We build cleaning equipment to order for the owners of single solar parks, who now wash their rows by hand with a hose and a pole.
We need a solar panel cleaning robot that spans one module, drives along the row and washes it.

1. **Row.** Modules are 2,067 mm across, with frame sides 40 mm deep. Along the row there are gaps up to 50 mm and steps up to 5 mm. The glass sags up to 5 mm at its middle. Weight may rest only within 100 mm of the side edges. Beside the row, 160 mm outward and 100 mm below the glass are free.
2. **Sites differ.** At some parks, clips cover the top 20 mm of the frame sides. The crew must be able to adapt the robot with hand tools.
3. **Cleaning.** One wet pass over the full width, at 0.25 m/s or more and with at least 0.08 litres per square metre. On the way out nothing may rub on the dry glass.
4. **Supply.** No hose or cable may trail behind it. One filling does at least 50 m of row. One charge lasts 4 hours at an average of 100 W. Our chargers are for 25.2 V. Batteries change without tools.
5. **Attitude.** Rows are level along their length and may tilt 10 degrees across, either way.
6. **Handling.** Two people carry it from row to row. Dry mass is 34 kg at most, and size 2.6 x 1.6 x 0.4 m at most. It must stand on the ground without a cradle.
7. **Safety.** It stops by itself at the end of the row. A person on either side can stop it by hand, with a blow of up to 150 N.
8. **Weather.** Outdoor and wet, 0 to 50 °C; electrical units to IP65.
9. **Upkeep.** Worn wiping parts are changed on site with hand tools.
10. **Volume.** 60 a year, in small batches.

**Design reasoning**

**1. Straddle the module, on tracks**

Weight may rest only near the edges, so a small crawler that zigzags over the glass is out. That leaves a bridge with a running gear at each side. Four 100 mm wheels would each drop 50 − √(50² − 25²) = 6.7 mm into a 50 mm gap. A belt with a 900 mm flat run over five road rollers doesn't drop. Its end wheels hold the belt 7.5 and 8 mm above the glass, so it climbs a 5 mm step. The belt is 50 mm wide, and its inner edge lies 90.5 mm from the module's edge.

**2. One tube is both beam and tank**

A beam with a separate tank would carry two structures, and mass is tight. An aluminium tube closed by welded plates does both jobs. Volume sets its size:

- 31 nozzles at 0.14 l/min take 4.34 l/min.
- At 0.32 m/s, an 88.9 x 2 tube holds 11.2 litres and cleans 49.7 m, which is too little.
- The 101.6 x 2 tube holds 14.8 litres and cleans 65 m.

Strength is no issue under water alone: 145 N x 1.936 m / 8 = 35 N m, or 2.3 MPa.

**3. The worst load is a blocked track**

At its 8 N m peak a track pushes with 8 / 0.051 = 157 N. If the other track is held, the robot yaws against two guide wheels that stand 926 mm apart along the row: 157 x 1,936 / 926 = 330 N, or about 300 N after the track's own losses. A 10 degree tilt with a full tank gives only 92 N. The blocked track therefore sizes the end plates and the tank's joints.

**4. Hollow end plates**

A solid 25 mm plate would weigh about 11.7 kg a side. Two aluminium skins, 3 and 2 mm thick with centres 22.5 mm apart, are about 58 times as stiff as one 5 mm sheet, provided that they can't slide on each other. Two channel spars and metal spacers join them in shear. The hollow also holds the drive belt and the leads. Routed HDPE cores close the edge. They are 0.3 mm thinner than the gap and have slots or wide holes at their spacers, so that they can grow and shrink between 0 and 50 °C.

**5. Track drive**

- A 45 W gearmotor drives the axle through a 16 to 32 tooth belt. Rated torque is 5 N m at 60 rpm. The 32-tooth AT10 track pulley then moves 320 mm a second.
- Two tracks give 2 x 5 / 0.051 = 196 N at rated torque.
- The timing belt pulls 4 / 0.0127 = 314 N at the peak. The motor's shaft bears 360 N, which leaves 46 N for both strands' slack tension, so the belt must be set with care.
- The track pulley is cupped. Its first bearing stands 3 mm from the belt's middle, so the axle sees little bending.
- Rows are level, so there is no brake.

**6. Guide wheels and handles share their clamps**

The wheels' treads stand 2,075.7 mm apart and leave 8.7 mm of play. The treads begin 5 mm below the glass. Each stem has three holes for two screws. Moving it by one hole sets the wheel 22 mm lower, below the clips. The same clamps hold a bent tube on each side. It is the carrying handle, and the foot on which the robot stands.

**7. A head that trails, lifts and floats**

A rotary brush would need a drive of its own and a stiff core across 2 m. A strip brush and two silicone blades are simply dragged. They are 2,097 mm long and cover the edges even when the robot runs to one side.

- **Sag.** The bristles are 4.5 mm longer at the middle. The straight blades press about 7 mm at the frame and 2 mm over a 5 mm sag.
- **Float.** The head hangs on two trailing arms, with 5.6 degrees of travel and a spring at each end. Its open section twists, so each end follows the glass.
- **Lift.** One gearmotor at each end turns a 14 mm crank, which tips a bell crank through a link. A single lift would leave the far end down, because the head twists. Raised, the brush clears the glass by 13 mm.
- **Forces.** I estimate 2 N m at work, against 4 N m rated. A blocked head lets the motor reach 8 N m, which puts 8 / 0.0128 = 625 N into the link. The link buckles at 1,225 N. The crank has its own two bearings, so this force stays off the gearhead.

**8. Water from the low end**

On a tilted row the water runs to one end of the tube. Each end has a pickup with a strainer, and a tilt sensor chooses the valve. The pump gives 4.5 l/min at 3 bar. The nozzles need 4.34 l/min at 1.5 bar, plus about 0.9 bar of losses. Two staggered nozzle rows at a 135 mm pitch wet the full width, each with its own 8 mm hose. The suction hoses are 12 mm.

**9. Power, leads and stops**

- Two 10 Ah packs, charged to 25.2 V, average about 21.6 V. They hold 432 Wh, or 4.3 hours at 100 W. Each slides into a holder on an end plate, and a spring plunger latches it.
- The board, pump and valve sit in a pod over the tube. A strapped loom runs from there to two plugs of different size at each end plate.
- The end plates are open and drained, so every lead inside ends in a sealed plug.
- A stop button on each side opens a relay. Four sensors look down for the end of the row. At the front, the sensor leads the first road roller by 65 mm. The controller can therefore ignore a 50 mm gap and still have 15 mm left.

**Making, at 60 robots a year**

- **Sheet parts:** laser-cut and bent 5052, with edges broken by 0.3 mm. Most holes come from the laser; fits are reamed.
- **Tank:** sawn, laser-cut and turned pieces, TIG welded. Dowel holes are reamed after welding, because they set the tracks parallel.
- **Axles, housings, rollers:** turned from bar. Bearing seats in acetal are 0.7% tight, so that they hold in the heat.
- **Clamps:** milled from bar.
- **Head holder and blades:** extruded, since each keeps one section over its full length.
- **Pod cover:** thermoformed ASA. Its walls lean by 5.7 degrees or more and its corners are round, so that it comes off the tool.
- **Bought:** motors, belts, bearings, guide wheels, brush, nozzles, pump, valve, packs, plugs and fasteners.

**Assembly and service**

1. Weld the tank, test it for leaks, ream it and press in the dowels.
2. Build each track unit on its inner skin. Fit and tension the timing belt while the plate is open, then close it with the cores and outer skin.
3. Add the lift, handle, guide wheels, rollers and track belt.
4. Bolt both units to the tank, then fit the pod, the lift arms and the head.
5. Slide in the brush and blades and screw on their keepers. They come out the same way with the head in place.
6. Connect plugs and hoses, strap the loom and slide in the packs.

**Check against the brief**

- **Gaps, steps, sag:** met by geometry for the belts, and for brush and blades except past a step (see the next point). A guide wheel can dip 5 mm sideways into a 50 mm gap. Head end plates beside the frame would have no side room left there, so they end above the glass. The dip also uses up the tracks' last 5 mm, so this is to be tested.
- **Weight near the edges:** met for the tracks, 95 mm at the worst side play. Missed for the floating head, which presses on the glass all across with its own weight and two springs of up to 52 N. The head must ride on two wheels in line at each end, within 100 mm of the side edges, so that only the bent bristles and blades press between them; their force, and their wiping past a step, are to be tested. The wheels' place and size have to be worked out, since only about 20 mm is free between the track belts and the head.
- **Room beside the row:** met, 139 mm outward and 81 mm down.
- **Clips:** met by geometry. A lowered wheel's tread begins 5 + 22 = 27 mm below the glass and still meets 13 mm of the 40 mm frame side. Just past a 5 mm step down it leaves 27 − 5 = 22 mm for a 20 mm clip; without the stem's extra 5 mm it would leave 17 mm and touch the clip. When the robot tips over the step about its middle, the rear wheels rise 5 x 513 / 450 = 5.7 mm, and the head's springs can add to that, so clips at a step are to be tested. The head's end plates end 12 mm above the glass at work, and still over 5 mm with the head on its lower stop. If they reached below the glass, side play could bring them within 2 mm of the frame, and thicker clips would catch them.
- **Speed and water:** met, 0.32 m/s and 0.11 l/m². The pump has only 4% of flow in hand.
- **Full width, head clear on the way out:** missed over the row's last 1.2 m (see below). Elsewhere met by geometry, with 2,097 mm of brush on a 2,067 mm module and 13 mm of clearance when raised, but for the wiping past a step.
- **No trailing hose or cable, 50 m a filling:** met, 65 m, or just over 60 m if the water below the pickups is left out.
- **4 hours:** not shown. New packs last 4.3 hours at 100 W, which leaves only 8% for cold and ageing. The real average and the packs' capacity at 0 °C are to be tested, and larger packs chosen if they fall short.
- **Packs without tools, 25.2 V:** met.
- **10 degree tilt:** drive and grip on wet glass to be tested, together with the head's drag.
- **34 kg dry:** missed. I estimate 39 kg before cables and hoses. Over 5 kg must come out; the packs weigh only 2.5 kg, and skins, clamps and head holder 9 kg together, so tank, running gear and pod have to get lighter too, and the blocked track worked out again. The model below has neither this lighter build nor the head's wheels yet, and mustn't be released before both are made.
- **Size:** met, 2.34 x 1.40 x 0.31 m. It stands on its handles.
- **Stops:** one on each side; the bracket is 3 mm thick and sees 42 MPa at 150 N on the button's middle. A blow on the button's rim, 18 mm further in, gives 150 x 33 / 54 = 92 MPa, to be tested; a 2 mm bracket would see 203 MPa there and could bend. Stopping at the row's end is to be tested too: within the 15 mm left it takes 0.32² / (2 x 0.015) = 3.4 m/s², or 184 N with a full tank, and allows no delay. The sensor's lead and the braking distance must be worked out first.
- **0 to 50 °C, IP65:** the bought electrical units outside the pod's cover are rated for IP65 or better; the pod's seal, and the whole robot at 0 and 50 °C, are to be tested.
- **Wear parts, 60 a year:** met. Two screws free the keeper at each end, and only the extrusions and the pod cover need tooling of their own.

Weak spots:

- The front sensor stops the robot with the brush still 1.2 m from the row's near end, and that strip would have to be washed by hand. A run-out table some 1.3 m long at the row's end would cure it: does the buyer want to carry one along? Until we have the answer, this miss stays open.
- The tank is refilled after 65 m at most.
- The tank's weld carries an estimated 62 MPa with a blocked track, and needs a load test. Welding softens the 5052 tank plates to a yield of about 65 MPa, so a stronger joint has to be worked out before that.

design.py (build123d, millimetres) builds the pieces and their assembly, and ends with product, the parts list, where each made piece names the folder of its shop programs. Its other words: bodies: what moves as one, the first standing still; joins: how the copies of a body hold; joints: a tree, each at 0 in the pose drawn; stops: copies that meet at the end of a range; loops: pins that close a linkage; couples: gears, screws, belts and cables; springs: their two ends; cables: drawn only; order: each copy with the way it comes from, and how far; show: about six seconds of the product at work; carries: the load of its use; yearly: how many are made in a year; spec: the ratings, loads, sizes and flows of such a product; drives: what moves each axis. Part 1 of 4:

FILE: design.py
"""Tracked wet cleaner for one row of solar modules: a tube tank on two track units, with a trailing brush and squeegee head."""
from functools import cache
from math import acos, atan2, cos, degrees, dist, hypot, pi, radians, sin, tan

from build123d import *


# x runs along the tank and y along the row; a place on an end plate is (y, height above the glass).
SIDES = (-1, 1)
GLASS = 81  # the running plane, above the undersides of the handles
CLEAR = {3: 3.4, 4: 4.5, 5: 5.5, 6: 6.6, 8: 8.5}
LEAD = 0.5  # lead-in chamfer
EDGE_BREAK, DIE_R = 0.3, 0.4  # cut edges of sheet are chamfered or tumbled, and an extrusion's corners are round
METAL_FIT, PLUG_FIT = 0.02, 0.08  # interference of a ring or plug that is pressed in
PLASTIC_FIT = 0.007  # the same for a ring in a plastic wheel, as a share of its diameter; a quarter is left at 70 C
SLIP, K5 = 0.01, 0.005  # a journal under or over its bore
UP = (Align.CENTER, Align.CENTER, Align.MIN)
DOWN = (Align.CENTER, Align.CENTER, Align.MAX)
TUBE_D, TUBE_WALL, TUBE_H = 101.6, 2, 112

# End plate: two skins, clamped on two channel spars and on spacers; two routed cores close its edge
PLATE_X, INNER_T, CORE_T, OUTER_T = 998, 3, 20, 2
CORE_X = PLATE_X + INNER_T
OUTER_X = CORE_X + CORE_T
FACE_X = OUTER_X + OUTER_T
PLATE_T = FACE_X - PLATE_X
MID_X = CORE_X + CORE_T / 2
PLATE_END, PLATE_BOTTOM, PLATE_TOP = 620, 17, 185
PLATE_HALF = [(580, PLATE_BOTTOM), (PLATE_END, 44), (PLATE_END, 100), (215, PLATE_TOP)]
PLATE_R, SKID_T, SKID_W, SKID_RAMP, SKID_SCREWS, SKID_PILOT = 6, 1.5, 24, 40, (-540, -280, 30, 280, 480), 2.7
SKID_SLIT_Y, SKID_SLIT_L, SKID_SLIT_W = -572, 17, 2.5
RIM, CORE_R, LUG_W, NOSE_END, ROOM_FRONT, ROOM_REAR, GEAR_ROOM = 7, 5, 24, -401, -375, 500, (29.5, 24)
# The spars join the skins in shear, for the 300 N on a guide wheel when one track is held and the other pulls with its peak.
SPAR_H, SPAR_WALL, SPAR_EYE, LOW_SPAR, TOP_SPAR = 20, 2, 9, (-465, 525), (-180, 180)  # channel 20 x 20 x 2; the bolts' height over its back, and its ends
SPAR_PLAY = 0.2  # a spacer drops into the channel as it is extruded, and its bolt closes the flanges on it
SPAR_PIN = (6.5, 8, 22)  # ISO 13337: a hollow pin round each bolt holds spar and spacer while the plate is open
CORE_PLAY, CORE_GROWS, CORE_SHRINKS = 0.3, 0.0047, 0.0031  # the HDPE core floats between the skins; its strain against them at 50 and at 0 C
TIE_HOLES, TIE_D = [(-291, 111), (-274, 92)], 6
WINDOW_Y, WINDOW = 345, [(-34, 44), (34, 44), (10, 88), (-10, 88)]
SENSORS = [(-515, 1), (560, -1)]  # each lens, beyond the last guide wheel and roller, and the way to the plate's middle
SENSOR_L, SENSOR_W, SENSOR_H, SENSOR_LENS, SENSOR_SCREWS, SENSOR_TAP, SENSOR_PLUG = 30, 12, 13, 5, (8, 19), 7, 20
SENSOR_WAY, LEAD_H = [(-10, -9), (130, -9), (130, 40), (39, 40), (12, 33.5), (-10, 16)], 45  # open from skin to skin, so that a sensor's plug passes over the low spar
# In-line connectors behind the windows: place, length, width and thickness. The stop switch's passes its nut, and the battery's the opening under its socket.
CONNECTORS, CLIP_D = {"Motor connector": ((-313, 68), (34, 14, 16)), "Stop connector": ((-340, 52), (28, 10, 9)), "Battery connector": ((WINDOW_Y, 56), (60, 19, 16))}, 6
DRAIN_YS, DRAIN_D, GEAR_DRAIN_Y, GEAR_DRAIN_D = (-385, -140, 140, 385), 6, -556, 4
PLATE_SPACER, ROLLER_SPACER, SWAGE_D, SPACER_PLAY = (6.3, 10), (8.4, 12), 8, 0.2  # bore and outside; they keep the bolts' load off the core
BUTTON, BUTTON_X, BUTTON_D, BUTTON_TAIL = (-388, 162), 1009.5, 16, 38
BRACKET_T, BRACKET_W, BRACKET_SPAN, BRACKET_H, BRACKET_EAR = 3, 36, 84, 128, 9  # the stop switch's bracket, on two of the skins' bolts; it bears 150 N on the button's rim
SKIN_BOLTS = [*[(BUTTON[0] + k * BRACKET_SPAN / 2, BRACKET_H) for k in SIDES], (400, 132)]
SOCKETS = {"Power": ((-107, TUBE_H + 25), 20, 1), "Signal": ((-107, TUBE_H - 25), 16, 0.75)}  # place, thread and pitch; neither plug goes on the other's socket
SOCKET_FLAT, SOCKET_ROOM, SOCKET_BACK_D, SOCKET_BACK_L, SOCKET_OUTLET = 0.7, 31, 24, 17, 18
HATCH_D = 44  # service hole to the motor's screws and pulley
NOSE_SCREW_H = 55

# Tank
TANK_PLATE_T, TANK_PLATE_W, TANK_PLATE_H = 6, 370, 126
GROOVE_DEPTH, GROOVE_PLAY = 1, 0.3  # a ring groove in each plate centres the tube for welding
TUBE_END = PLATE_X - TANK_PLATE_T + GROOVE_DEPTH
TANK_BOLTS = [(y, TUBE_H + h) for y in (-168, -68, 68, 168) for h in (-56, 56)]
DOWELS, DOWEL_D, DOWEL_L, DOWEL_PLAY = [(-150, TUBE_H), (150, TUBE_H)], 6, 12, 0.1  # reamed in line after welding, they set the two tracks parallel
BOSS_D, BOSS_L, BOSS_PILOT, BOSS_SINK, PORT_D = 22, 8, 18, 4, 10
FILL, FILL_D, FILL_PITCH, FILL_BOSS_D, FILL_L, FILL_PILOT, FILL_THREAD = (820, 20), 16, 1.5, 26, 10, 22, 12  # M16 x 1.5 port for a 3/8 inch dry-break coupling
RELIEF_PORT = (760, 20)  # the same port, for the valve that keeps the filling hose's pressure off the tank
VENT_X, PICKUP_X, STRAP_X, STRAP_W = 848, 878, 480, 22
PORTS = [(-VENT_X, 90), (VENT_X, 90), (PICKUP_X, -30)]  # x, angle from +y; the last is the drain
WIDE_PORTS = [FILL, RELIEF_PORT, *[(s * PICKUP_X, 180) for s in SIDES]]
LOOM, LOOM_D, HOSE_D, SUCTION_D, SUCTION_BORE = (-38, 58), 30, 8, 12, 9
PORT_ELBOW_H, STRAINER_D, STRAINER_L, STRAINER_END, STRAINER_TILT, STUB = 14, 28, 64, 120, 10, (12, 70)  # a stub of hose joins elbow and strainer

# Track: AT10 belt, 50 wide, with a rubber back
BELT_X, BELT_W, BELT_T, BELT_PITCH, BELT_TOOTH = 943, 50, 8, 10, 2.5
DRIVE, IDLER = (-580, 63), (580, 63)
TEETH, CORD_LINE, TOOTH_W, TOOTH_PLAY, FLANK, TOOTH_R = 32, 0.91, 5, 0.3, 25, 0.5  # AT10 to ISO 17396; the cords lie 0.91 over the pulley's lands
PULLEY_D = round(TEETH * BELT_PITCH / pi - 2 * CORD_LINE, 2)
PULLEY_CUP_D, PULLEY_WEB, PULLEY_HUB_D = 87, 10, 24  # cupped, so that its bearings stand under the belt
SPOKE_HOLES, SPOKE_D, SPOKE_R = 5, 20, 26
ROLLER_D, ROLLER_FLANGE_D, ROLLER_L, ROLLER_X, FLANGE_W, ROLLER_BORE = 36, 42, 56, 940, 2.5, 19
ROAD = [(225 * k, BELT_T + ROLLER_D / 2) for k in range(-2, 3)]
TOP_ROLLERS = [(-211, 160), (211, 160)]
ROLLERS = ROAD + TOP_ROLLERS
B608, B6001, B6903 = (8, 22, 7, 12.5, 13.1), (12, 28, 8, 17.1, 17.7), (17, 30, 7, 21.2, 21.8)  # bore, outside, width, inner ring's outside, outer ring's bore
COLLAR_D, COLLAR_L, STUD_L, STUD_HOLE, CAP_T = 12, 2, 36, 8.2, 2
HOLD_AF, HOLD_PLAY, HOLD_DEPTH, HOLD_PILOT = 4, 0.05, 4, 6  # a key in the stud's end holds the axle against its nut
END_PLAY, DRAW = 0.3, 0.5  # a cap seats on a fixed axle and leaves its roller free; on the drive axle it clamps the stack
TIP_X = ROLLER_X - END_PLAY
RAIL_T, RAIL_L, RAIL_W, KEY_HOLE = 2, 1070, 24, 8
RAIL_ROWS, RAIL_PITCH, RAIL_HOLE, RAIL_HOLE_H = [(-520, 5), (-360, 7), (135, 10)], 20, 4, 31  # rows of small holes: first place and number
IDLER_D, IDLER_FLANGE_D, IDLER_RECESS, IDLER_BORE, IDLER_HOLES, IDLER_HOLE_D, IDLER_HOLE_R = 94, 100, 6, 24, 6, 24, 31
PROP_FROM, PROP_W, PROP_R, PROP_PINS, PROP_PIN_D, PROP_PIN_L = 560, 25, 5, [(608, IDLER[1] + k * 8) for k in SIDES], 4, 24  # the idler block takes the nut's load and the jack screw's
IDLER_WASHER, JACK_WASHER = (10.5, 30, 2.5), (5.3, 15, 1.2)  # ISO 7093
IDLER_COLLAR_D, IDLER_STUD_D, IDLER_STUD_L, TENSION, TENSION_W = 26, 10, 40, 6, 12.3
AXLE_D, SHOULDER_D, SHOULDER_L, TAP_DEPTH = 12, 16, 2, 13
KEY_W, KEY_L, KEYSEAT_L, KEY_DEPTH, KEY_ZS = 4, 20, 20.2, 2.5, (-43, 18)  # DIN 6885 A 4 x 4 x 20
CARRIER_D, CARRIER_L, CARRIER_T, CARRIER_BORE = 38, 31, 6, 24
HOUSING_D, HOUSING_L, HOUSING_FLANGE_D, HOUSING_FLANGE_T, HOUSING_SPAN, HOUSING_NOSE_D = 52, 32, 76, 7, 24, 34
HOUSING_R, HOUSING_ANGLES, HOUSING_WALL, HOUSING_PLUG_D, HOUSING_PLUG_L = 32, (90, 150, 210, 270), 3, 28, 2.5
MOTOR, MOTOR_D, MOTOR_L, MOTOR_PILOT, MOTOR_PCD = (-476, 87), 42, 113, 25, 35
TRACK_SHAFT, LIFT_SHAFT, SHAFT_L, SHAFT_KEY_L, SHAFT_KEY_Z = (12, 4, 1.5, 1.8), (8, 3, 1.2, 1.4), 22, 14, 13  # DIN 6885: shaft, key, its height over the shaft, the hub's keyway
PINION_TEETH, PINION_D, WHEEL_TEETH, WHEEL_D, WHEEL_W, WHEEL_HUB_D, WHEEL_L = 16, 24.3, 32, 49.8, 17, 30, 26  # HTD 5M
TIMING_W, TIMING_X, MOTOR_SLACK, MOTOR_SET = 15, 1004.5, 3, 1  # the motor slides in to take the belt, and out to tension it
PINION_L, PINION_FLANGE_T = 16.8, 0.6  # a cap and a screw in the shaft's end clamp it against the shaft's shoulder
PINION_X = TIMING_X - (PINION_L - TIMING_W) / 2
GEAR_ANGLE = degrees(atan2(MOTOR[1] - DRIVE[1], MOTOR[0] - DRIVE[0]))

# Handles and guide wheels
PIPE_D, PIPE_WALL, PIPE_R = 28, 2, 60
GUIDE_YS, HANDLE_H = (-413, 513), 48
HANDLE_Y = sum(GUIDE_YS) / 2
CLAMP_W, CLAMP_T, CLAMP_H, CLAMP_GAP, CLAMP_BOLTS = 34, 25, 62, 1, 44
VEE_ANGLE, VEE_DEPTH, CLAMP_SEAT, STEM_BOLTS, HEAD_ROOM_D = 120, 5.3, 22, 22, 11
CROSS_PIN_D, CROSS_PIN_L, CROSS_HOLE = 6, 45, 6.1  # through each clamp and the handle
HANDLE_X = FACE_X + CLAMP_W + CLAMP_GAP / 2
HANDLE_OUT, HANDLE_GRIP, HANDLE_RUN, HANDLE_END = 96, 256, 152, 515
HANDLE_DROP = GLASS + HANDLE_H - PIPE_D / 2
GUIDE_X = FACE_X + 2 * CLAMP_W + CLAMP_GAP - VEE_DEPTH + PIPE_D / 2 / sin(radians(VEE_ANGLE / 2))
GUIDE_BOLTS = [(y, HANDLE_H + k * CLAMP_BOLTS / 2) for y in GUIDE_YS for k in SIDES]
GUIDE_DROP = 5  # from the glass to the treads, so that a lowered wheel clears a clip past a step
STEM_L, STEM_NOSE = 167, 3
STEM_BORE, STEM_SOLID, STEM_FOOT, STEM_SINK, STEM_DRAIN, STEM_DRAIN_D = 24, 103, 15, 7, 98.5, 3
STEM_HOLES = [GUIDE_DROP + HANDLE_H + (k - 0.5) * STEM_BOLTS for k in range(3)]  # from the stem's foot
GUIDE_D, GUIDE_T, TREAD, GUIDE_HUB_L, GUIDE_SPAN = 130, 20, 7, 42, 33

# Batteries: each slides into its holder from the front, and a spring plunger holds it against the socket's seal
BATTERY_L, BATTERY_W, BATTERY_T, BATTERY_Y, BATTERY_NOSE = 190, 80, 56, 105, 3
DOCK_T, DOCK_L, DOCK_Y, DOCK_W, DOCK_H = 2, 186, 16, 85.2, 58.8
DOCK_BOLTS = [p for p in TANK_BOLTS if abs(p[0] - DOCK_Y) < DOCK_L / 2]
DOCK_KEY, DOCK_KEY_L, DOCK_GROOVE_W = (-62, TUBE_H + 22), 6, 9  # a peg in a blind groove lets the pack in one way only
GASKET_T, GASKET_SET, SEAL_T = 3, 2, 1  # foam, squeezed by a third
CONTACT_L, CONTACT_W, CONTACT_H, CONTACT_BOLTS, CONTACT_HOLE, CONTACT_OUTLET, CLINCH_D = 24, 48, 34, 36, (18, 22), (12, 14, 16), 5.4
CONTACT, CONTACT_NOSE_D, CONTACT_NOSE_L, CONTACT_SEAL_D = (BATTERY_Y + GASKET_SET + CONTACT_L / 2, TUBE_H), 16, 10, 28
POLE_D, POLE_PITCH, POLE_L = 3.5, 8, 8  # its two pins, which the board's diodes leave dead while the pack is out
KNOB_D, KNOB_GRIP = 34, 24
PLUNGER_D, PLUNGER_REACH, PLUNGER_STROKE, LATCH_D, LATCH_L, LATCH_HOLE, TONGUE_W = 8, 7, 8, 16, 14, 12, 30
KNOB, BATTERY_OUT = (BATTERY_Y - BATTERY_L - PLUNGER_D / 2, TUBE_H), BATTERY_L + 24
STANDOFF_D = 7.1  # clinch standoffs M4 and M5

# Head lift: crank, link and bell crank
LIFT, LIFT_D, LIFT_L, LIFT_PILOT, LIFT_PCD, LIFT_RIB_PITCH = (245, 95), 36, 117, 20, 28, 9
CUP_D, CUP_BORE, CUP_FLOOR, CUP_FLANGE_D, CUP_FLANGE_T, CUP_PCD, CUP_SCREWS, CUP_PLAY = 40, 36, 3, 64, 3, 55, 3, 0.05  # a cup through both skins holds motor and crank housing in line
SEAT_L, SEAT_FLANGE_T, SEAT_BORE = 24, 4, 27  # the crank housing: its two 6903 bearings take the link's load off the motor
CRANK_X = FACE_X + CUP_FLANGE_T + SEAT_FLANGE_T
CRANK_D, CRANK_L, CRANK_R, CRANK_SHOULDER_D, CRANK_JOURNAL_L, CRANK_BORE, CRANK_HOLLOW_D, CRANK_HOLLOW_L = 40, 12, 14, 20, 27, 8.1, 12, 19
RING, RING_GROOVE_W = (16.2, 21, 1), 1.1  # DIN 471 17 x 1
LINK_L, LINK_W, LINK_EYE_D, LINK_T, LINK_X = 403, 16, 22, 6, 1043
BUSH_D, PIN_D, PIN_THREAD, PIN_HOLE = 10, 8, 11, 6.1
PIVOT, POST_D, RAISE, PRESS = (530, 104), 22, 8, 2.5  # the bell crank's angle with the head raised, and how far it goes on past level to load the springs
ARM_X, ARM_T, ARM_R, ARM_PIN = 1050, 4, 5, (114, 71)
ARM_OUTLINE = [(-16, -18), (122, -22), (190, -22), (190, 11), (166, 11), (166, 3), (151, 3), (128, 92), (-16, 16)]
ARM_WINDOW = [(38, -2), (134, -6), (116, 56)]
HEAD_PIN = (24, -4)  # the head trails from here on two long arms, so that it rises, falls and rolls with the glass
TAB_L, TAB_H = 36, 120

# Head, in its working attitude; u runs rearward from the brush
HEAD_Y, HEAD_L, HEAD_TOP, HEAD_WALL, HEAD_REAR = 680, 2082, 80, 2, 51
GLASS_SAG = 4.5  # at the middle of a module; the bristles are crowned by as much, and the straight blades press 7 at its frame
SPRAY, SPRAY_D, SPRAY_WALL, SPRAY_PLAY, SPRAY_SLIT = (-16, 72), 12, 3, 0.6, 8
JET_D, JET_THREAD, JET_PITCH, JETS, JET_PAD_W, JET_PAD_H = 5, 3, 135, 16, 9, 64  # M5 nozzles with fans 163 wide or more; the rear row stands between those of the front
SCREW_PORT, SCREW_PORT_D, SCREW_BOSS_D, CHANNEL, CHANNEL_D, DUCT_D = (-3, 74), 4.2, 10, (40, 71.5), 6.8, 12
BRUSH_BACK, BRUSH_H, BRUSH_TIP, TUFT, BRUSH_PLAY, BRUSH_NECK = 7, 58, -4.5, 21, 0.8, 5.2
BLADES, BLADE_ANGLE, BLADE_T, BLADE_L, BULB_D, BLADE_PLAY, LIP_L = [(15, 28.5), (51, 28.5)], 27, 3, 40, 6, 1, 10  # 70 Shore A; the bulb lies on one face, so a blade goes in one way only
LEG_T, FEED_X, LINK_HOSE_X, ELBOW_H, ELBOW_REACH = 1.5, 458, 990, 17, 22
END_T, END_R, TOE = 8, 3, 12  # the toe stays over 5 above the glass with the head on its lower stop, clear of clips
INSERT_END, SPRAY_END = HEAD_L / 2 + END_T - 0.5, HEAD_L / 2 - 0.5  # brush and blades lie between the keepers, the spray rail between the end plates
PLUG_D, PLUG_L, PLUG_TAP = 8, 8, 10  # DIN 906 M8 x 1
END_OUTLINE = [(-20, 84), (-135, 111), (-135, 93), (-26, 60), (-23, TOE), (-9, TOE), (-4.5, 50), (-4.5, 67), (4.5, 67), (4.5, 35), (60, 35), (60, 84)]  # open to the brush's and the blades' slots
KEEPER_OUTLINE, KEEPER_T, KEEPER_SCREWS = [(-3, 63), (-3, 36), (9, 20), (58, 20), (58, 49), (3, 49), (3, 63)], 2, [(14, 42), (48, 42)]  # it shuts those slots, below the bell crank
SPRING_U, SPRING_X, SPRING_D, SPRING_WIRE, SPRING_FREE, SPRING_COILS, SLEEVE_D, SLEEVE_L = 28, 1027, 16, 1.5, 64, 11, 12, 24.4  # 32 to 52 N; at work the head floats halfway between its stops
SPRING_L = TAB_H - HEAD_TOP
TWIST = 5.6  # from stop to stop: 12 at the brush, 16 and 19 at the blades

# Pod: two decks that fall from a ridge over the tank; v runs down a deck from the ridge
RIDGE, SLOPE, DECK_T, TRAY_T, DECK_R, RELIEF = 190, 15, 2, 1.5, 2, 1.5
SADDLE_X, SADDLE_T, SADDLE_END, SADDLE_BOTTOM, SADDLE_LIP, SADDLE_LIP_W = 221, 2, 203, 100, (70, 180), 24
DECK_SIDE = SADDLE_X - DECK_T - DECK_R
FRONT_HALF, FRONT_FLANGES = [(DECK_SIDE, 7), (DECK_SIDE, 207), (118, 315)], (22, 30, 24)
REAR_HALF, REAR_FLANGES = [(DECK_SIDE, 7), (DECK_SIDE, 207), (146, 272)], (22, 36, 36)
DECK_BOLTS, DECK_BOLT_Z = (85, 185), -13
SADDLE_SLOTS, SADDLE_SLOT_L, SADDLE_SLOT_W = [(-140, 128), (-85, 130)], 30, 8
LIP_SLOTS, LIP_SLOT_Z, LIP_SLOT_W = (100, 150), 14, 6
LABEL_L, LABEL_W, LABEL_T, LABEL_SCREWS, LABEL_ALONG, LABEL_DOWN, LABEL_PILOT = 54, 18, 1, (46, 10), 80, 17, 2.4  # rating plate, on the deck's right corner
COVER_HALF, COVER_LEAN, COVER_RISE = [(166, 54), (196, 84), (196, 186), (98, 302)], (8, 8, 20, 30, 8), 80
COVER_T, COVER_RIM, COVER_R, COVER_EDGE, COVER_TOP, COVER_FALL = 2.2, 14, 25, 8, (275, 68), 5
BLOCK_V, BLOCK_BASE, BLOCK_TOP, BLOCK_H = 37, (74, 58), (52, 40), 26
FRAME_T, FRAME_PLAY, COVER_SCREWS = 3, 1.5, 10  # a frame presses the cover's rim onto standoffs
POD_GASKET_T, POD_GASKET_SET = 6, 4  # foam, squeezed by a third
RADIO_UP, RADIO_BOLTS, RADIO_HOLE = 36, 116, 10
BOARD_V, BOARD_L, BOARD_W, BOARD_T, STANDOFF_L = 192, 190, 110, 1.6, 10
BOARD_HOLES = [*[(x, -49) for x in (-89, -37, 37, 89)], *[(x, 49) for x in (-89, 0, 89)]]
PLUG_ROW, POWER_PLUG, SIGNAL_PLUG, LIFT_PLUG, SERIAL_PLUG = -38, 50, 24, 74, (20, 46)
GLAND_V, BIG_GLANDS, SMALL_GLANDS, BREATHER = 98, (-62, -30, 30, 62), (-92, 0, 92), 150
PUMP_X, PUMP_V, PUMP_STUDS, VALVE_V, VALVE_STUDS, PORT_DROP, TEE_DROP = -35, 236, (26, 68), 156, 84, 34, 16  # the pump's inlet is in line with the valve's outlet
PUMP_TAIL, PUMP_INLET, PUMP_TEE, VALVE_INLET, VALVE_OUTLET = 76, 39, 36, 38, 24  # from the middle of each foot


def polar(r, angle, about=(0, 0)):
    return about[0] + r * cos(radians(angle)), about[1] + r * sin(radians(angle))


def both_halves(half):
    return [*half, *[(-a, b) for a, b in reversed(half)]]


def inset(points, by):
    """An anticlockwise outline with each side moved inward, by one size or by a size for each side."""
    lines = []
    for k, (a, b) in enumerate(zip(points, points[1:] + points[:1])):
        n = ((a[1] - b[1]) / dist(a, b), (b[0] - a[0]) / dist(a, b))
        lines.append((*n, n[0] * a[0] + n[1] * a[1] + (by[k] if isinstance(by, list) else by)))
    return [((c * e - f * b) / (a * e - d * b), (a * f - d * c) / (a * e - d * b)) for (a, b, c), (d, e, f) in zip(lines[-1:] + lines, lines)]


def rounded(points, r):
    with BuildSketch(mode=Mode.PRIVATE) as outline:
        Polygon(*points, align=None)
        fillet(outline.vertices(), r)
    return outline.sketch


def spans(wheels):
    """The outward direction of each straight of a band that runs anticlockwise round (centre, radius) wheels."""
    return [degrees(atan2(b[1] - a[1], b[0] - a[0]) - acos((r - q) / dist(a, b))) for (a, r), (b, q) in zip(wheels, wheels[1:] + wheels[:1])]


def wrapped(wheels, grow=0):
    """The area inside that band."""
    ways, edges = spans(wheels), []
    for k, (centre, r) in enumerate(wheels):
        after, q = wheels[(k + 1) % len(wheels)]
        turn = (ways[k] - ways[k - 1]) % 360
        edges.append(Edge.make_three_point_arc(*[polar(r + grow, ways[k - 1] + turn * f, centre) for f in (0, 0.5, 1)]))
        edges.append(Edge.make_line(polar(r + grow, ways[k], centre), polar(q + grow, ways[k], after)))
    return Face(Wire(edges))


def turned(profile):
    """A piece revolved about z from its (radius, z) half section."""
    with BuildPart(mode=Mode.PRIVATE) as piece:
        with BuildSketch(Plane.XZ):
            Polygon(*profile, align=None)
        revolve(axis=Axis.Z)
    return piece.part


def lathe(outside, inside=None):
    """The half section between an outside and an inside contour, both with z rising."""
    return [*outside, *reversed(inside or [(0, outside[0][1]), (0, outside[-1][1])])]


def tapped(d, pitch, depth, z, way):
    """The contour of a blind tapped hole from its mouth at z: thread, then three pitches of tap drill, then the point."""
    core, floor = (d - pitch) / 2, depth + 3 * pitch
    return [(r, z + way * deep) for r, deep in ((d / 2, 0), (d / 2, depth), (core, depth), (core, floor), (0, floor + core * tan(radians(31))))]


def drilled(holes):
    with BuildSketch(mode=Mode.PRIVATE) as sketch:
        for d, spots in holes:
            with Locations(*spots):
                Circle(d / 2)
    return sketch.sketch


def flatted(d):
    """A circle with the flat that keeps a panel socket from turning."""
    with BuildSketch(mode=Mode.PRIVATE) as sketch:
        Circle(d / 2)
        with Locations((d / 2 - SOCKET_FLAT, 0)):
            Rectangle(d, d, align=(Align.MIN, Align.CENTER), mode=Mode.SUBTRACT)
    return sketch.sketch


def folded_tab(start, end, root, r, t, length):
    """A tab between two x on a sheet that lies on z = 0: its bend begins at y = root, and it reaches down to z = -length."""
    under = root + r
    with BuildPart(mode=Mode.PRIVATE) as tab:
        with BuildSketch(Plane.YZ.offset(start)):
            with BuildLine():
                RadiusArc((root, 0), (under, -r), r)
                Polyline((under, -r), (under, -length), (under + t, -length), (under + t, -r))
                RadiusArc((root, t), (under + t, -r), r + t)
                Line((root, t), (root, 0))
            make_face()
        extrude(amount=end - start, dir=(1, 0, 0))
    return tab.part


# ---------------------------------------------------------------- tank

def port_plane(x, angle):
    """On the tube's skin, in the tube's own coordinates, with z outward."""
    return Plane((x, *polar(TUBE_D / 2, angle)), x_dir=(1, 0, 0), z_dir=(0, *polar(1, angle)))


@cache
def make_tank_tube():
    with BuildPart() as tube:
        with BuildSketch(Plane.YZ):
            Circle(TUBE_D / 2)
            Circle(TUBE_D / 2 - TUBE_WALL, mode=Mode.SUBTRACT)
        extrude(amount=TUBE_END, both=True)
        with Locations(*[port_plane(*port) for port in PORTS]):
            Cylinder(BOSS_PILOT / 2, 6 * TUBE_WALL, mode=Mode.SUBTRACT)
        with Locations(*[port_plane(*port) for port in WIDE_PORTS]):
            Cylinder(FILL_PILOT / 2, 6 * TUBE_WALL, mode=Mode.SUBTRACT)
    return tube.part


def boss_outside(d, length, hole):
    pilot = hole / 2 - 0.05
    return [(pilot - LEAD, -BOSS_SINK), (pilot, LEAD - BOSS_SINK), (pilot, 0), (d / 2, 0), (d / 2, length - LEAD), (d / 2 - LEAD, length)]


BOSS_OUT, FILL_OUT = boss_outside(BOSS_D, BOSS_L, BOSS_PILOT), boss_outside(FILL_BOSS_D, FILL_L, FILL_PILOT)


@cache
def make_tank_boss():
    return turned(lathe(BOSS_OUT, [(PORT_D / 2, -BOSS_SINK), (PORT_D / 2, BOSS_L)]))


@cache
def make_fill_boss():
    return turned(lathe(FILL_OUT, [(FILL_D / 2, -BOSS_SINK), (FILL_D / 2, FILL_L)]))


def on_tank_plate(spots):
    return [(y, h - TUBE_H) for y, h in spots]


def tank_plate_blank():
    """About the tube's axis. It is the same either way up, so that one plate serves both ends."""
    with BuildSketch(mode=Mode.PRIVATE) as blank:
        RectangleRounded(TANK_PLATE_W, TANK_PLATE_H, 8)
        add(drilled([(SOCKET_ROOM, on_tank_plate(spot for spot, _, _ in SOCKETS.values()))]), mode=Mode.SUBTRACT)
    return blank.sketch


GROOVE_OUT, GROOVE_IN = TUBE_D / 2 + GROOVE_PLAY, TUBE_D / 2 - TUBE_WALL - GROOVE_PLAY


@cache
def make_tank_plate():
    with BuildPart() as plate:
        with BuildSketch():
            add(tank_plate_blank())
            add(drilled([(CLEAR[5], on_tank_plate(TANK_BOLTS)), (DOWEL_D, on_tank_plate(DOWELS))]), mode=Mode.SUBTRACT)
        extrude(amount=TANK_PLATE_T)
        with BuildSketch(Plane.XY.offset(TANK_PLATE_T)):
            Circle(GROOVE_OUT)
            Circle(GROOVE_IN, mode=Mode.SUBTRACT)
        extrude(amount=-GROOVE_DEPTH, mode=Mode.SUBTRACT)
    return plate.part


def on_deck(v, z):
    """A place on the rear deck's section as (y, height)."""
    return v * cos(radians(SLOPE)) + z * sin(radians(SLOPE)), RIDGE - v * sin(radians(SLOPE)) + z * cos(radians(SLOPE))


SADDLE_BOLTS = [(way * on_deck(v, DECK_BOLT_Z)[0], on_deck(v, DECK_BOLT_Z)[1]) for way in SIDES for v in DECK_BOLTS]


SADDLE_ROOT = SADDLE_BOTTOM + 2 * SADDLE_T  # where the lips' bends begin
SADDLE_LIPS = [sorted(way * y for y in SADDLE_LIP) for way in SIDES]


def saddle_sketch():
    eave = RIDGE - SADDLE_END * tan(radians(SLOPE))
    with BuildSketch(mode=Mode.PRIVATE) as web:
        add(rounded([(-SADDLE_END, SADDLE_ROOT), (SADDLE_END, SADDLE_ROOT), (SADDLE_END, eave), (0, RIDGE), (-SADDLE_END, eave)], 4))
        with Locations((0, TUBE_H)):
            Circle(TUBE_D / 2, mode=Mode.SUBTRACT)
            Rectangle(TUBE_D, TUBE_D, align=(Align.CENTER, Align.MAX), mode=Mode.SUBTRACT)
        with Locations(*both_halves(SADDLE_SLOTS)):
            SlotOverall(SADDLE_SLOT_L, SADDLE_SLOT_W, rotation=90, mode=Mode.SUBTRACT)
        add(drilled([(CLEAR[5], SADDLE_BOLTS)]), mode=Mode.SUBTRACT)
    return web.sketch


@cache
def make_pod_saddle():
    """Its two lips are folded toward +z."""
    t = SADDLE_T
    with BuildPart() as saddle:
        extrude(saddle_sketch(), t, dir=(0, 0, 1))
        for start, end in SADDLE_LIPS:
            with BuildSketch(Plane.YZ.offset(start)):
                with BuildLine():
                    FilletPolyline((SADDLE_ROOT + t, t / 2), (SADDLE_BOTTOM + t / 2, t / 2), (SADDLE_BOTTOM + t / 2, SADDLE_LIP_W), radius=1.5 * t)
                trace(line_width=t)
            extrude(amount=end - start, dir=(1, 0, 0))
        with BuildSketch(Plane.XZ.offset(-SADDLE_BOTTOM)):
            with Locations(*both_halves([(y, LIP_SLOT_Z) for y in LIP_SLOTS])):
                SlotOverall(SADDLE_SLOT_L, LIP_SLOT_W)
        extrude(amount=-t, mode=Mode.SUBTRACT)
    return saddle.part


# ---------------------------------------------------------------- end plates

HOUSING_BOLTS = [polar(HOUSING_R, GEAR_ANGLE + a, DRIVE) for a in HOUSING_ANGLES]
MOTOR_BOLTS = [polar(MOTOR_PCD / 2, GEAR_ANGLE + 90 * k, MOTOR) for k in range(4)]
LIFT_BOLTS = [polar(LIFT_PCD / 2, 45 + 90 * k, LIFT) for k in range(4)]
CUP_BOLTS = [polar(CUP_PCD / 2, 360 * k / CUP_SCREWS, LIFT) for k in range(CUP_SCREWS)]
CONTACT_SCREWS = [(CONTACT[0], CONTACT[1] + k * CONTACT_BOLTS / 2) for k in SIDES]
LOW_BOLTS, TOP_BOLTS = GUIDE_BOLTS[::2], TANK_BOLTS[1::2]  # those that pass through a spar
PINNED = LOW_BOLTS + TOP_BOLTS
SPACED = [*GUIDE_BOLTS[1::2], PIVOT, *TANK_BOLTS[::2], *SKIN_BOLTS]
CORE_SHEET = CORE_T - CORE_PLAY


def plate_blank():
    """The outline, the holes for axles and pins, and the tensioning slot that both skins share."""
    with BuildSketch(mode=Mode.PRIVATE) as blank:
        add(rounded(both_halves(PLATE_HALF), PLATE_R))
        add(drilled([(STUD_HOLE, ROLLERS), (PROP_PIN_D + SPACER_PLAY, PROP_PINS)]), mode=Mode.SUBTRACT)
        with Locations(IDLER):
            SlotCenterToCenter(2 * TENSION, TENSION_W, mode=Mode.SUBTRACT)
    return blank.sketch


@cache
def make_inner_skin():
    slide = Location(MOTOR, GEAR_ANGLE) * Pos((MOTOR_SET - MOTOR_SLACK) / 2, 0)
    with BuildPart() as skin:
        with BuildSketch():
            add(plate_blank())
            add(drilled([(CARRIER_D, [DRIVE]), (STANDOFF_D, HOUSING_BOLTS), (SWAGE_D, SPACED), (SPAR_PIN[1], PINNED), (CUP_D + 0.3, [LIFT]), (TIE_D, TIE_HOLES),
                         (DOWEL_D + DOWEL_PLAY, DOWELS[:1])]), mode=Mode.SUBTRACT)
            with Locations(DOWELS[1]):
                SlotCenterToCenter(2, DOWEL_D + DOWEL_PLAY, mode=Mode.SUBTRACT)
            for spot, d, _ in SOCKETS.values():
                with Locations(spot):
                    add(flatted(d + 0.3), mode=Mode.SUBTRACT)
            for d, span, across in ((MOTOR_PILOT + 0.3, 0, 0), (CLEAR[4], MOTOR_PCD, 0), *[(CLEAR[4], 0, k * MOTOR_PCD / 2) for k in SIDES]):
                with Locations(slide * Pos(0, across)):
                    SlotCenterToCenter(span + MOTOR_SLACK + MOTOR_SET, d, mode=Mode.SUBTRACT)
            for way in SIDES:
                add(rounded([(way * WINDOW_Y + a, h) for a, h in WINDOW], 5), mode=Mode.SUBTRACT)
        extrude(amount=INNER_T)
    return skin.part


@cache
def make_outer_skin():
    with BuildPart() as skin:
        with BuildSketch():
            add(plate_blank())
            add(drilled([(CLEAR[6], [*GUIDE_BOLTS, PIVOT]), (CLEAR[5], TANK_BOLTS + SKIN_BOLTS), (CLEAR[4], HOUSING_BOLTS), (HOUSING_D, [DRIVE]), (HATCH_D, [MOTOR]),
                         (CUP_D + 0.3, [LIFT]), (CLINCH_D, CONTACT_SCREWS + CUP_BOLTS), (CLIP_D, [spot for spot, _ in CONNECTORS.values()])]), mode=Mode.SUBTRACT)
            with Locations(CONTACT):
                RectangleRounded(*CONTACT_HOLE, 2, mode=Mode.SUBTRACT)
        extrude(amount=OUTER_T)
    return skin.part


def spar(ends, bolts, web_holes=()):
    """x along the row, z from the channel's back."""
    with BuildPart() as channel:
        with BuildSketch(Plane.YZ.offset(ends[0])):
            Rectangle(CORE_T, SPAR_H, align=(Align.CENTER, Align.MIN))
            with Locations((0, SPAR_WALL)):
                Rectangle(SPAR_INSIDE, SPAR_H, align=(Align.CENTER, Align.MIN), mode=Mode.SUBTRACT)
        extrude(amount=ends[1] - ends[0])
        with Locations(*[(y, 0, SPAR_EYE) for y, _ in bolts]):
            Cylinder(CLEAR[8] / 2, CORE_T, rotation=(90, 0, 0), mode=Mode.SUBTRACT)
        for d, y in web_holes:
            with Locations((y, 0)):
                Cylinder(d / 2, SPAR_WALL, align=UP, mode=Mode.SUBTRACT)
    return channel.part


SPAR_INSIDE = CORE_T - 2 * SPAR_WALL
WEB_HOLES = [*[(DRAIN_D, y) for y in DRAIN_YS], *[(SKID_PILOT, y) for y in SKID_SCREWS[1:]]]


@cache
def make_low_spar():
    return spar(LOW_SPAR, ROAD + LOW_BOLTS, WEB_HOLES)


@cache
def make_top_spar():
    return spar(TOP_SPAR, TOP_BOLTS)


def core_blank(start, end):
    """The plate's outline between two places, less the ways of the sensors and their leads."""
    with BuildSketch(mode=Mode.PRIVATE) as blank:
        add(rounded(both_halves(PLATE_HALF), PLATE_R))
        with Locations((start, 0)):
            Rectangle(end - start, 2 * PLATE_TOP, align=Align.MIN, mode=Mode.INTERSECT)
        for y, way in SENSORS:
            add(rounded([(y + way * a, PLATE_BOTTOM + h) for a, h in SENSOR_WAY][::way], CORE_R), mode=Mode.SUBTRACT)
    return blank.sketch


def core_room():
    """The cable room: all but a rim along the top, with a lug for each bolt near it."""
    with BuildSketch(mode=Mode.PRIVATE) as room:
        Polygon(*both_halves([(PLATE_END, 0), *inset(both_halves(PLATE_HALF), RIM)[2:4]]), align=None)
        with Locations((NOSE_END, 0)):
            Rectangle(ROOM_REAR - NOSE_END, PLATE_TOP, align=Align.MIN, mode=Mode.INTERSECT)
        with Locations(*[(y, h - LUG_W / 2) for y, h in TOP_ROLLERS + SKIN_BOLTS[1:]]):
            Rectangle(LUG_W, TUBE_H, align=(Align.CENTER, Align.MIN), mode=Mode.SUBTRACT)
        fillet(room.vertices(), CORE_R)
    return room.sketch


def core_outline():
    with BuildSketch(mode=Mode.PRIVATE) as outline:
        add(core_blank(ROOM_FRONT, 2 * PLATE_END))
        add(core_room(), mode=Mode.SUBTRACT)
        with Locations((PROP_FROM * (1 - CORE_GROWS) - SPACER_PLAY, IDLER[1])):
            RectangleRounded(PLATE_TOP, PROP_W + 2 * SPACER_PLAY, PROP_R, align=(Align.MIN, Align.CENTER), mode=Mode.SUBTRACT)
    return outline.sketch


def float_slots():
    """A slot for each spacer, as long as the core moves there."""
    with BuildSketch(mode=Mode.PRIVATE) as slots:
        for d, spots in ((PLATE_SPACER[1], [*SKIN_BOLTS[1:], GUIDE_BOLTS[3], PIVOT]), (ROLLER_SPACER[1], TOP_ROLLERS)):
            for y, h in spots:
                with Locations((y * (1 - (CORE_GROWS - CORE_SHRINKS) / 2), h)):
                    SlotCenterToCenter(abs(y) * (CORE_GROWS + CORE_SHRINKS), d + SPACER_PLAY)
    return slots.sketch


@cache
def make_plate_core():
    with BuildPart() as core:
        with BuildSketch():
            add(core_outline())
            add(float_slots(), mode=Mode.SUBTRACT)
        extrude(amount=CORE_SHEET)
    return core.part


def nose_outline():
    return core_blank(-2 * PLATE_END, NOSE_END)


def gear_room():
    return wrapped(list(zip((DRIVE, MOTOR), GEAR_ROOM)))


NOSE_HOLES = [(7.5, HOUSING_BOLTS), (12, [GUIDE_BOLTS[1], SKIN_BOLTS[0]])]  # it sits on the housing's standoffs, and has room to grow at the spacers
# Holes in its edge: mouth (y, height), way in, diameter, depth, pitch if tapped
NOSE_EDGE_HOLES = [((GEAR_DRAIN_Y, PLATE_BOTTOM), (0, 1), GEAR_DRAIN_D, 24, 0), ((SKID_SCREWS[0], PLATE_BOTTOM), (0, 1), SKID_PILOT, 14, 0), ((-PLATE_END, NOSE_SCREW_H), (1, 0), 6, 16, 1)]


@cache
def make_nose_core():
    with BuildPart() as core:
        with BuildSketch():
            add(nose_outline())
            add([gear_room(), drilled(NOSE_HOLES)], mode=Mode.SUBTRACT)
        extrude(amount=CORE_SHEET)
        for mouth, way, d, depth, pitch in NOSE_EDGE_HOLES:
            with Locations(Plane((*mouth, CORE_SHEET / 2), z_dir=(*way, 0))):
                add(turned([(0, 0), (d / 2, 0), (d / 2, depth), (0, depth + (d / 2 - pitch / 2) * tan(radians(31)))]), mode=Mode.SUBTRACT)
    return core.part


BRACKET_ROOT = BUTTON[1] - 2 * BRACKET_T  # where its bend begins


def bracket_sketch():
    ear, half = BRACKET_SPAN / 2 + BRACKET_EAR, BRACKET_W / 2
    with BuildSketch(mode=Mode.PRIVATE) as leg:
        Polygon(*both_halves([(ear, BRACKET_H - BRACKET_EAR), (ear, BRACKET_H + BRACKET_EAR), (half, BRACKET_ROOT - BRACKET_EAR), (half, BRACKET_ROOT)]), align=None)
        fillet([v for v in leg.vertices() if v.Y < BRACKET_ROOT - 1], PLATE_R)
        with Locations(*both_halves([(BRACKET_SPAN / 2, BRACKET_H)])):
            Circle(CLEAR[5] / 2, mode=Mode.SUBTRACT)
    return leg.sketch


@cache
def make_stop_bracket():
    """z = 0 on the outer skin's face; its shelf reaches in over the plate."""
    t = BRACKET_T
    with BuildPart() as bracket:
        extrude(bracket_sketch(), t, dir=(0, 0, 1))
        add(folded_tab(-BRACKET_W / 2, BRACKET_W / 2, BRACKET_ROOT, t, t, PLATE_T))
        with BuildSketch(Plane.XZ.offset(-BUTTON[1])):
            with Locations((0, BUTTON_X - FACE_X)):
                add(flatted(BUTTON_D + 0.3))
        extrude(amount=t, mode=Mode.SUBTRACT)
    return bracket.part


PROP_L = PLATE_END - PROP_FROM


def idler_block_outline():
    """About the idler's axis."""
    with BuildSketch(mode=Mode.PRIVATE) as outline:
        with Locations((PROP_FROM - IDLER[0], 0)):
            Rectangle(PROP_L, PROP_W, align=(Align.MIN, Align.CENTER))
        fillet(outline.vertices().group_by(Axis.X)[0], PROP_R)
    return outline.sketch


PROP_HOLES = [(y - IDLER[0], h - IDLER[1]) for y, h in PROP_PINS]


@cache
def make_idler_block():
    with BuildPart() as block:
        with BuildSketch():
            add(idler_block_outline())
            SlotCenterToCenter(2 * TENSION, TENSION_W, mode=Mode.SUBTRACT)
            add(drilled([(PROP_PIN_D, PROP_HOLES)]), mode=Mode.SUBTRACT)
        extrude(amount=CORE_T)
        with Locations(Plane((0, 0, CORE_T / 2), z_dir=(1, 0, 0))):
            Cylinder(CLEAR[5] / 2, PROP_L, align=UP, mode=Mode.SUBTRACT)
    return block.part


SKID_ANGLE = degrees(atan2(PLATE_HALF[1][1] - PLATE_BOTTOM, PLATE_END - PLATE_HALF[0][0]))


SKID_OPEN_D, SKID_OPEN = DRAIN_D + 2, [(y, 0) for y in (*DRAIN_YS, GEAR_DRAIN_Y, *[lens for lens, _ in SENSORS])]  # under the drains and the sensors


def skid_holes():
    with BuildSketch(mode=Mode.PRIVATE) as holes:
        add(drilled([(SKID_OPEN_D, SKID_OPEN), (CLEAR[3], [(y + way * a, 0) for y, way in SENSORS for a in SENSOR_SCREWS]), (4, [(y, 0) for y in SKID_SCREWS])]))
        with Locations((SKID_SLIT_Y, 0)):
            SlotOverall(SKID_SLIT_L, SKID_SLIT_W, rotation=90)
    return holes.sketch


@cache
def make_skid_strip():
    """Its inside on z = 0, under the end plate."""
    knee = (PLATE_HALF[0][0] + SKID_T / 2 * tan(radians(SKID_ANGLE / 2)), -SKID_T / 2)
    toe = polar(SKID_RAMP, SKID_ANGLE, knee)
    with BuildPart() as strip:
        with BuildSketch(Plane.XZ):
            with BuildLine():
                FilletPolyline(*both_halves([knee, toe])[2:], knee, toe, radius=PLATE_R + SKID_T / 2)
            trace(line_width=SKID_T)
        extrude(amount=SKID_W / 2, both=True)
        extrude(skid_holes(), SKID_T, dir=(0, 0, -1), mode=Mode.SUBTRACT)
    return strip.part


@cache
def make_track_rail():
    with BuildPart() as rail:
        with BuildSketch():
            with Locations((0, ROAD[0][1])):
                RectangleRounded(RAIL_L, RAIL_W, 8)
            add(drilled([(CLEAR[4], ROAD), (RAIL_HOLE, [(y + k * RAIL_PITCH, RAIL_HOLE_H) for y, count in RAIL_ROWS for k in range(count)])]), mode=Mode.SUBTRACT)
            add(drilled([(KEY_HOLE, LOW_BOLTS)]), mode=Mode.SUBTRACT)  # for the key of the lower clamp screws
        extrude(amount=RAIL_T)
    return rail.part


# ---------------------------------------------------------------- running gear

def seat(bearing, tight, z, depth, way):
    """The contour of a bearing seat from its mouth at z, with a lead-in."""
    r = (bearing[1] - tight) / 2
    return [(r + LEAD, z), (r, z + way * LEAD), (r, z + way * depth)]


def flanged(d, flange_d):
    r, f = d / 2, flange_d / 2
    return [(f - LEAD, 0), (f, LEAD), (f, FLANGE_W), (r, FLANGE_W), (r, ROLLER_L - FLANGE_W), (f, ROLLER_L - FLANGE_W), (f, ROLLER_L - LEAD), (f - LEAD, ROLLER_L)]


def two_seats(bearing, tight, z0, deep0, bore, z1, deep1):
    return [*seat(bearing, tight, z0, deep0, 1), (bore / 2, z0 + deep0), (bore / 2, z1 - deep1), *reversed(seat(bearing, tight, z1, deep1, -1))]


def threaded_end(d, pitch, start, end):
    """The contour of a stud's thread, from its relief at start to its chamfered tip."""
    root = d / 2 - 0.7 * pitch
    return [(root, start), (root, start + 2 * pitch), (d / 2, start + 2 * pitch), (d / 2, end - 0.7 * pitch), (root, end)]


ROLLER_OUT, ROLLER_IN = flanged(ROLLER_D, ROLLER_FLANGE_D), two_seats(B608, PLASTIC_FIT * B608[1], 0, B608[2], ROLLER_BORE, ROLLER_L, B608[2])
IDLER_OUT, IDLER_IN = flanged(IDLER_D, IDLER_FLANGE_D), two_seats(B6001, PLASTIC_FIT * B6001[1], 0, B6001[2], IDLER_BORE, ROLLER_L, B6001[2] + IDLER_RECESS)

AXLE_TIP = TIP_X - PLATE_X  # z = 0 on the inner skin's face
ROLLER_SEAT, SEAT, JOURNAL = (B608[0] - SLIP) / 2, (AXLE_D - SLIP) / 2, (AXLE_D + K5) / 2
ROLLER_AXLE_OUT = [(ROLLER_SEAT - LEAD, AXLE_TIP), (ROLLER_SEAT, AXLE_TIP + LEAD), (ROLLER_SEAT, -COLLAR_L), (COLLAR_D / 2, -COLLAR_L), (COLLAR_D / 2, 0),
                   (4, 0), (4, PLATE_T - 4), *threaded_end(8, 1.25, PLATE_T - 4, STUD_L)]
IDLER_AXLE_OUT = [(SEAT - LEAD, AXLE_TIP), (SEAT, AXLE_TIP + LEAD), (SEAT, -COLLAR_L - IDLER_RECESS), (SHOULDER_D / 2, -COLLAR_L - IDLER_RECESS),
                  (SHOULDER_D / 2, -IDLER_RECESS), (IDLER_COLLAR_D / 2, -IDLER_RECESS), (IDLER_COLLAR_D / 2, 0), (AXLE_D / 2, 0), (AXLE_D / 2, PLATE_T - 3),
                  *threaded_end(IDLER_STUD_D, 1.5, PLATE_T - 3, IDLER_STUD_L)]
WHEEL_Z = INNER_T + SHOULDER_L
DRIVE_TIP, DRIVE_END = BELT_X - PLATE_X + DRAW, WHEEL_Z + WHEEL_L - DRAW
DRIVE_AXLE_OUT = [(SEAT - LEAD, DRIVE_TIP), (SEAT, DRIVE_TIP + LEAD), (SEAT, -CARRIER_L - LEAD), (JOURNAL, -CARRIER_L), (JOURNAL, INNER_T), (SHOULDER_D / 2, INNER_T),
                  (SHOULDER_D / 2, WHEEL_Z), (SEAT, WHEEL_Z), (SEAT, DRIVE_END - LEAD), (SEAT - LEAD, DRIVE_END)]
FLANGE_R, CARRIER_SPIGOT, SPIGOT = HOUSING_FLANGE_D / 2, CARRIER_D / 2 - 0.1, HOUSING_D / 2 - 0.15
CARRIER_OUT = [(CARRIER_D / 2 - LEAD, -CARRIER_L), (CARRIER_D / 2, LEAD - CARRIER_L), (CARRIER_D / 2, -CARRIER_T), (FLANGE_R - LEAD, -CARRIER_T), (FLANGE_R, LEAD - CARRIER_T),
               (FLANGE_R, 0), (CARRIER_SPIGOT, 0), (CARRIER_SPIGOT, INNER_T - LEAD), (CARRIER_SPIGOT - LEAD, INNER_T)]
CARRIER_IN = two_seats(B6001, METAL_FIT, -CARRIER_L, B6001[2], CARRIER_BORE, INNER_T, B6001[2])
HOUSING_OUT = [(SPIGOT - LEAD, -OUTER_T), (SPIGOT, LEAD - OUTER_T), (SPIGOT, 0), (FLANGE_R, 0), (FLANGE_R, HOUSING_FLANGE_T - LEAD),  # z = 0 on the outer skin's face
               (FLANGE_R - LEAD, HOUSING_FLANGE_T), (HOUSING_D / 2, HOUSING_FLANGE_T), (HOUSING_D / 2, HOUSING_SPAN), (HOUSING_NOSE_D / 2, HOUSING_L)]
HOUSING_IN = [(HOUSING_D / 2 - HOUSING_WALL, -OUTER_T), (HOUSING_D / 2 - HOUSING_WALL, HOUSING_SPAN - 1), (HOUSING_PLUG_D / 2, HOUSING_L - HOUSING_PLUG_L), (HOUSING_PLUG_D / 2, HOUSING_L)]
PULLEY_L = PLATE_X - CARRIER_L - BELT_X  # of its hub, which bears on an inner ring
PULLEY_CUP = [(PULLEY_CUP_D / 2 + LEAD, BELT_W), (PULLEY_CUP_D / 2, BELT_W - LEAD), (PULLEY_CUP_D / 2, PULLEY_WEB), (PULLEY_HUB_D / 2, PULLEY_WEB), (PULLEY_HUB_D / 2, PULLEY_L - 1),
              (SHOULDER_D / 2, PULLEY_L - 1), (SHOULDER_D / 2, PULLEY_L)]
PULLEY_IN = [(AXLE_D / 2 + LEAD, 0), (AXLE_D / 2, LEAD), (AXLE_D / 2, PULLEY_L - LEAD), (AXLE_D / 2 + LEAD, PULLEY_L)]
KEYWAY_TO = AXLE_D / 2 + 1.8
SPOKES, IDLER_SPOKES = [[polar(r, 360 * k / count) for k in range(count)] for r, count in ((SPOKE_R, SPOKE_HOLES), (IDLER_HOLE_R, IDLER_HOLES))]


@cache
def make_track_roller():
    return turned(lathe(ROLLER_OUT, ROLLER_IN))


@cache
def make_rear_idler():
    with BuildPart() as idler:
        add(turned(lathe(IDLER_OUT, IDLER_IN)))
        with Locations(*IDLER_SPOKES):
            Cylinder(IDLER_HOLE_D / 2, ROLLER_L, align=UP, mode=Mode.SUBTRACT)
    return idler.part


@cache
def make_roller_axle():
    floor = STUD_L - HOLD_PILOT
    with BuildPart() as axle:
        add(turned(lathe(ROLLER_AXLE_OUT, [*tapped(4, 0.7, TAP_DEPTH - 1, AXLE_TIP, 1), (0, floor - HOLD_AF / 2 * tan(radians(31))), (HOLD_AF / 2, floor), (HOLD_AF / 2, STUD_L)])))
        add(hexagon(HOLD_AF + HOLD_PLAY, STUD_L - HOLD_DEPTH, HOLD_DEPTH), mode=Mode.SUBTRACT)
    return axle.part


@cache
def make_idler_axle():
    with BuildPart() as axle:
        add(turned(lathe(IDLER_AXLE_OUT, [*tapped(5, 0.8, TAP_DEPTH, AXLE_TIP, 1), (0, IDLER_STUD_L)])))
        with Locations((0, 0, MID_X - PLATE_X)):  # M5 for the jack screw
            Cylinder(2.5, 2 * AXLE_D, rotation=(0, 90, 0), mode=Mode.SUBTRACT)
    return axle.part


@cache
def make_drive_axle():
    with BuildPart() as axle:
        add(turned(lathe(DRIVE_AXLE_OUT, [*tapped(5, 0.8, TAP_DEPTH, DRIVE_TIP, 1), *reversed(tapped(5, 0.8, TAP_DEPTH, DRIVE_END, -1))])))
        with BuildSketch(Plane.YZ.offset(AXLE_D / 2 - KEY_DEPTH)):
            with Locations(*[(0, z) for z in KEY_ZS]):
                SlotOverall(KEYSEAT_L, KEY_W, rotation=90)
        extrude(amount=KEY_W, mode=Mode.SUBTRACT)
    return axle.part


@cache
def washer(bore, d, t):
    with BuildPart() as ring:
        Cylinder(d / 2, t, align=UP)
        Cylinder(bore / 2, t, align=UP, mode=Mode.SUBTRACT)
    return ring.part


@cache
def make_roller_cap():
    return washer(CLEAR[4], COLLAR_D, CAP_T)


@cache
def make_axle_cap():
    return washer(CLEAR[5], SHOULDER_D, CAP_T)


AXLE_SPACER_D, AXLE_SPACER_L = AXLE_D + 0.2, CARRIER_L + INNER_T - 2 * B6001[2]


@cache
def make_axle_spacer():  # between the inner rings
    return washer(AXLE_SPACER_D, SHOULDER_D, AXLE_SPACER_L)


HOUSING_HOLES = [polar(HOUSING_R, a) for a in HOUSING_ANGLES]


@cache
def make_bearing_housing():
    with BuildPart() as housing:
        add(turned(lathe(CARRIER_OUT, CARRIER_IN)))
        with Locations(*HOUSING_HOLES):
            Cylinder(CLEAR[4] / 2, CARRIER_T, align=DOWN, mode=Mode.SUBTRACT)
    return housing.part


@cache
def make_drive_cover():
    with BuildPart() as cover:
        add(turned(lathe(HOUSING_OUT, HOUSING_IN)))
        with Locations(*HOUSING_HOLES):
            Cylinder(CLEAR[4] / 2, HOUSING_FLANGE_T, align=UP, mode=Mode.SUBTRACT)
    return cover.part


ROOT_R = PULLEY_D / 2 - BELT_TOOTH  # the belt's teeth bear on the grooves' floors


def wedge(width, depth):
    """The outline of an AT10 groove or tooth: width across at x = 0, and wider toward x = depth."""
    flare = abs(depth) * tan(radians(FLANK))
    return [(0, -width / 2), (depth, -width / 2 - flare), (depth, width / 2 + flare), (0, width / 2)][::1 if depth > 0 else -1]


def toothed_rim():
    with BuildSketch(mode=Mode.PRIVATE) as rim:
        Circle(PULLEY_D / 2)
        with PolarLocations(ROOT_R, TEETH, 180 / TEETH):
            Polygon(*wedge(TOOTH_W + TOOTH_PLAY, 2 * BELT_TOOTH), align=None, mode=Mode.SUBTRACT)
        fillet([v for v in rim.vertices() if abs(v.Y) > 0.01], TOOTH_R)
    return rim.sketch


@cache
def make_track_pulley():
    with BuildPart() as pulley:
        extrude(toothed_rim(), BELT_W, dir=(0, 0, 1))
        add(turned([*PULLEY_CUP, (0, PULLEY_L), (0, BELT_W)]), mode=Mode.SUBTRACT)
        add(turned(lathe(PULLEY_IN)), mode=Mode.SUBTRACT)
        with BuildSketch():
            add(drilled([(SPOKE_D, SPOKES)]))
            Rectangle(KEYWAY_TO, KEY_W, align=(Align.MIN, Align.CENTER))
        extrude(amount=PULLEY_L, mode=Mode.SUBTRACT)
    return pulley.part


# The wheels, with the radius on which the tips of the belt's teeth run
TRACK = [(DRIVE, ROOT_R), (ROAD[0], ROLLER_D / 2), (ROAD[-1], ROLLER_D / 2), (IDLER, IDLER_D / 2), (TOP_ROLLERS[1], ROLLER_D / 2), (TOP_ROLLERS[0], ROLLER_D / 2)]
CORDS = wrapped(TRACK, BELT_TOOTH + CORD_LINE).outer_wire()
BELT_TEETH = round(CORDS.length / BELT_PITCH)


@cache
def make_track_belt():
    """Its pin joint is not drawn"""
    first = CORDS.param_at_point((*polar(ROOT_R + BELT_TOOTH + CORD_LINE, 180, DRIVE), 0))
    gaps = []
    for k in range(BELT_TEETH):
        along = (first + k / BELT_TEETH) % 1
        outward = degrees(atan2(*tuple(CORDS % along)[1::-1])) - 90
        gaps.append(Location(CORDS @ along, outward) * Pos(-CORD_LINE, 0))
    with BuildPart() as belt:
        with BuildSketch():
            add(wrapped(TRACK, BELT_T))
            add(wrapped(TRACK), mode=Mode.SUBTRACT)
            with Locations(*gaps):
                Polygon(*wedge(BELT_PITCH - TOOTH_W - 2 * BELT_TOOTH * tan(radians(FLANK)), -BELT_TOOTH - LEAD), align=None, mode=Mode.SUBTRACT)
        extrude(amount=BELT_W)
    return belt.part


# ---------------------------------------------------------------- handles and guides

HANDLE_RISE = hypot(HANDLE_OUT, HANDLE_DROP)
HANDLE_HALF = [(HANDLE_GRIP, HANDLE_RISE), (HANDLE_GRIP + HANDLE_RUN, 0), (HANDLE_END, 0)]
HANDLE_PATH = [*[(-a, b) for a, b in reversed(HANDLE_HALF)], *HANDLE_HALF]
HANDLE_PINS = [Plane((y - HANDLE_Y, 0, 0), z_dir=(0, HANDLE_OUT, -HANDLE_DROP)) for y in GUIDE_YS]  # level, when the handle hangs at its angle
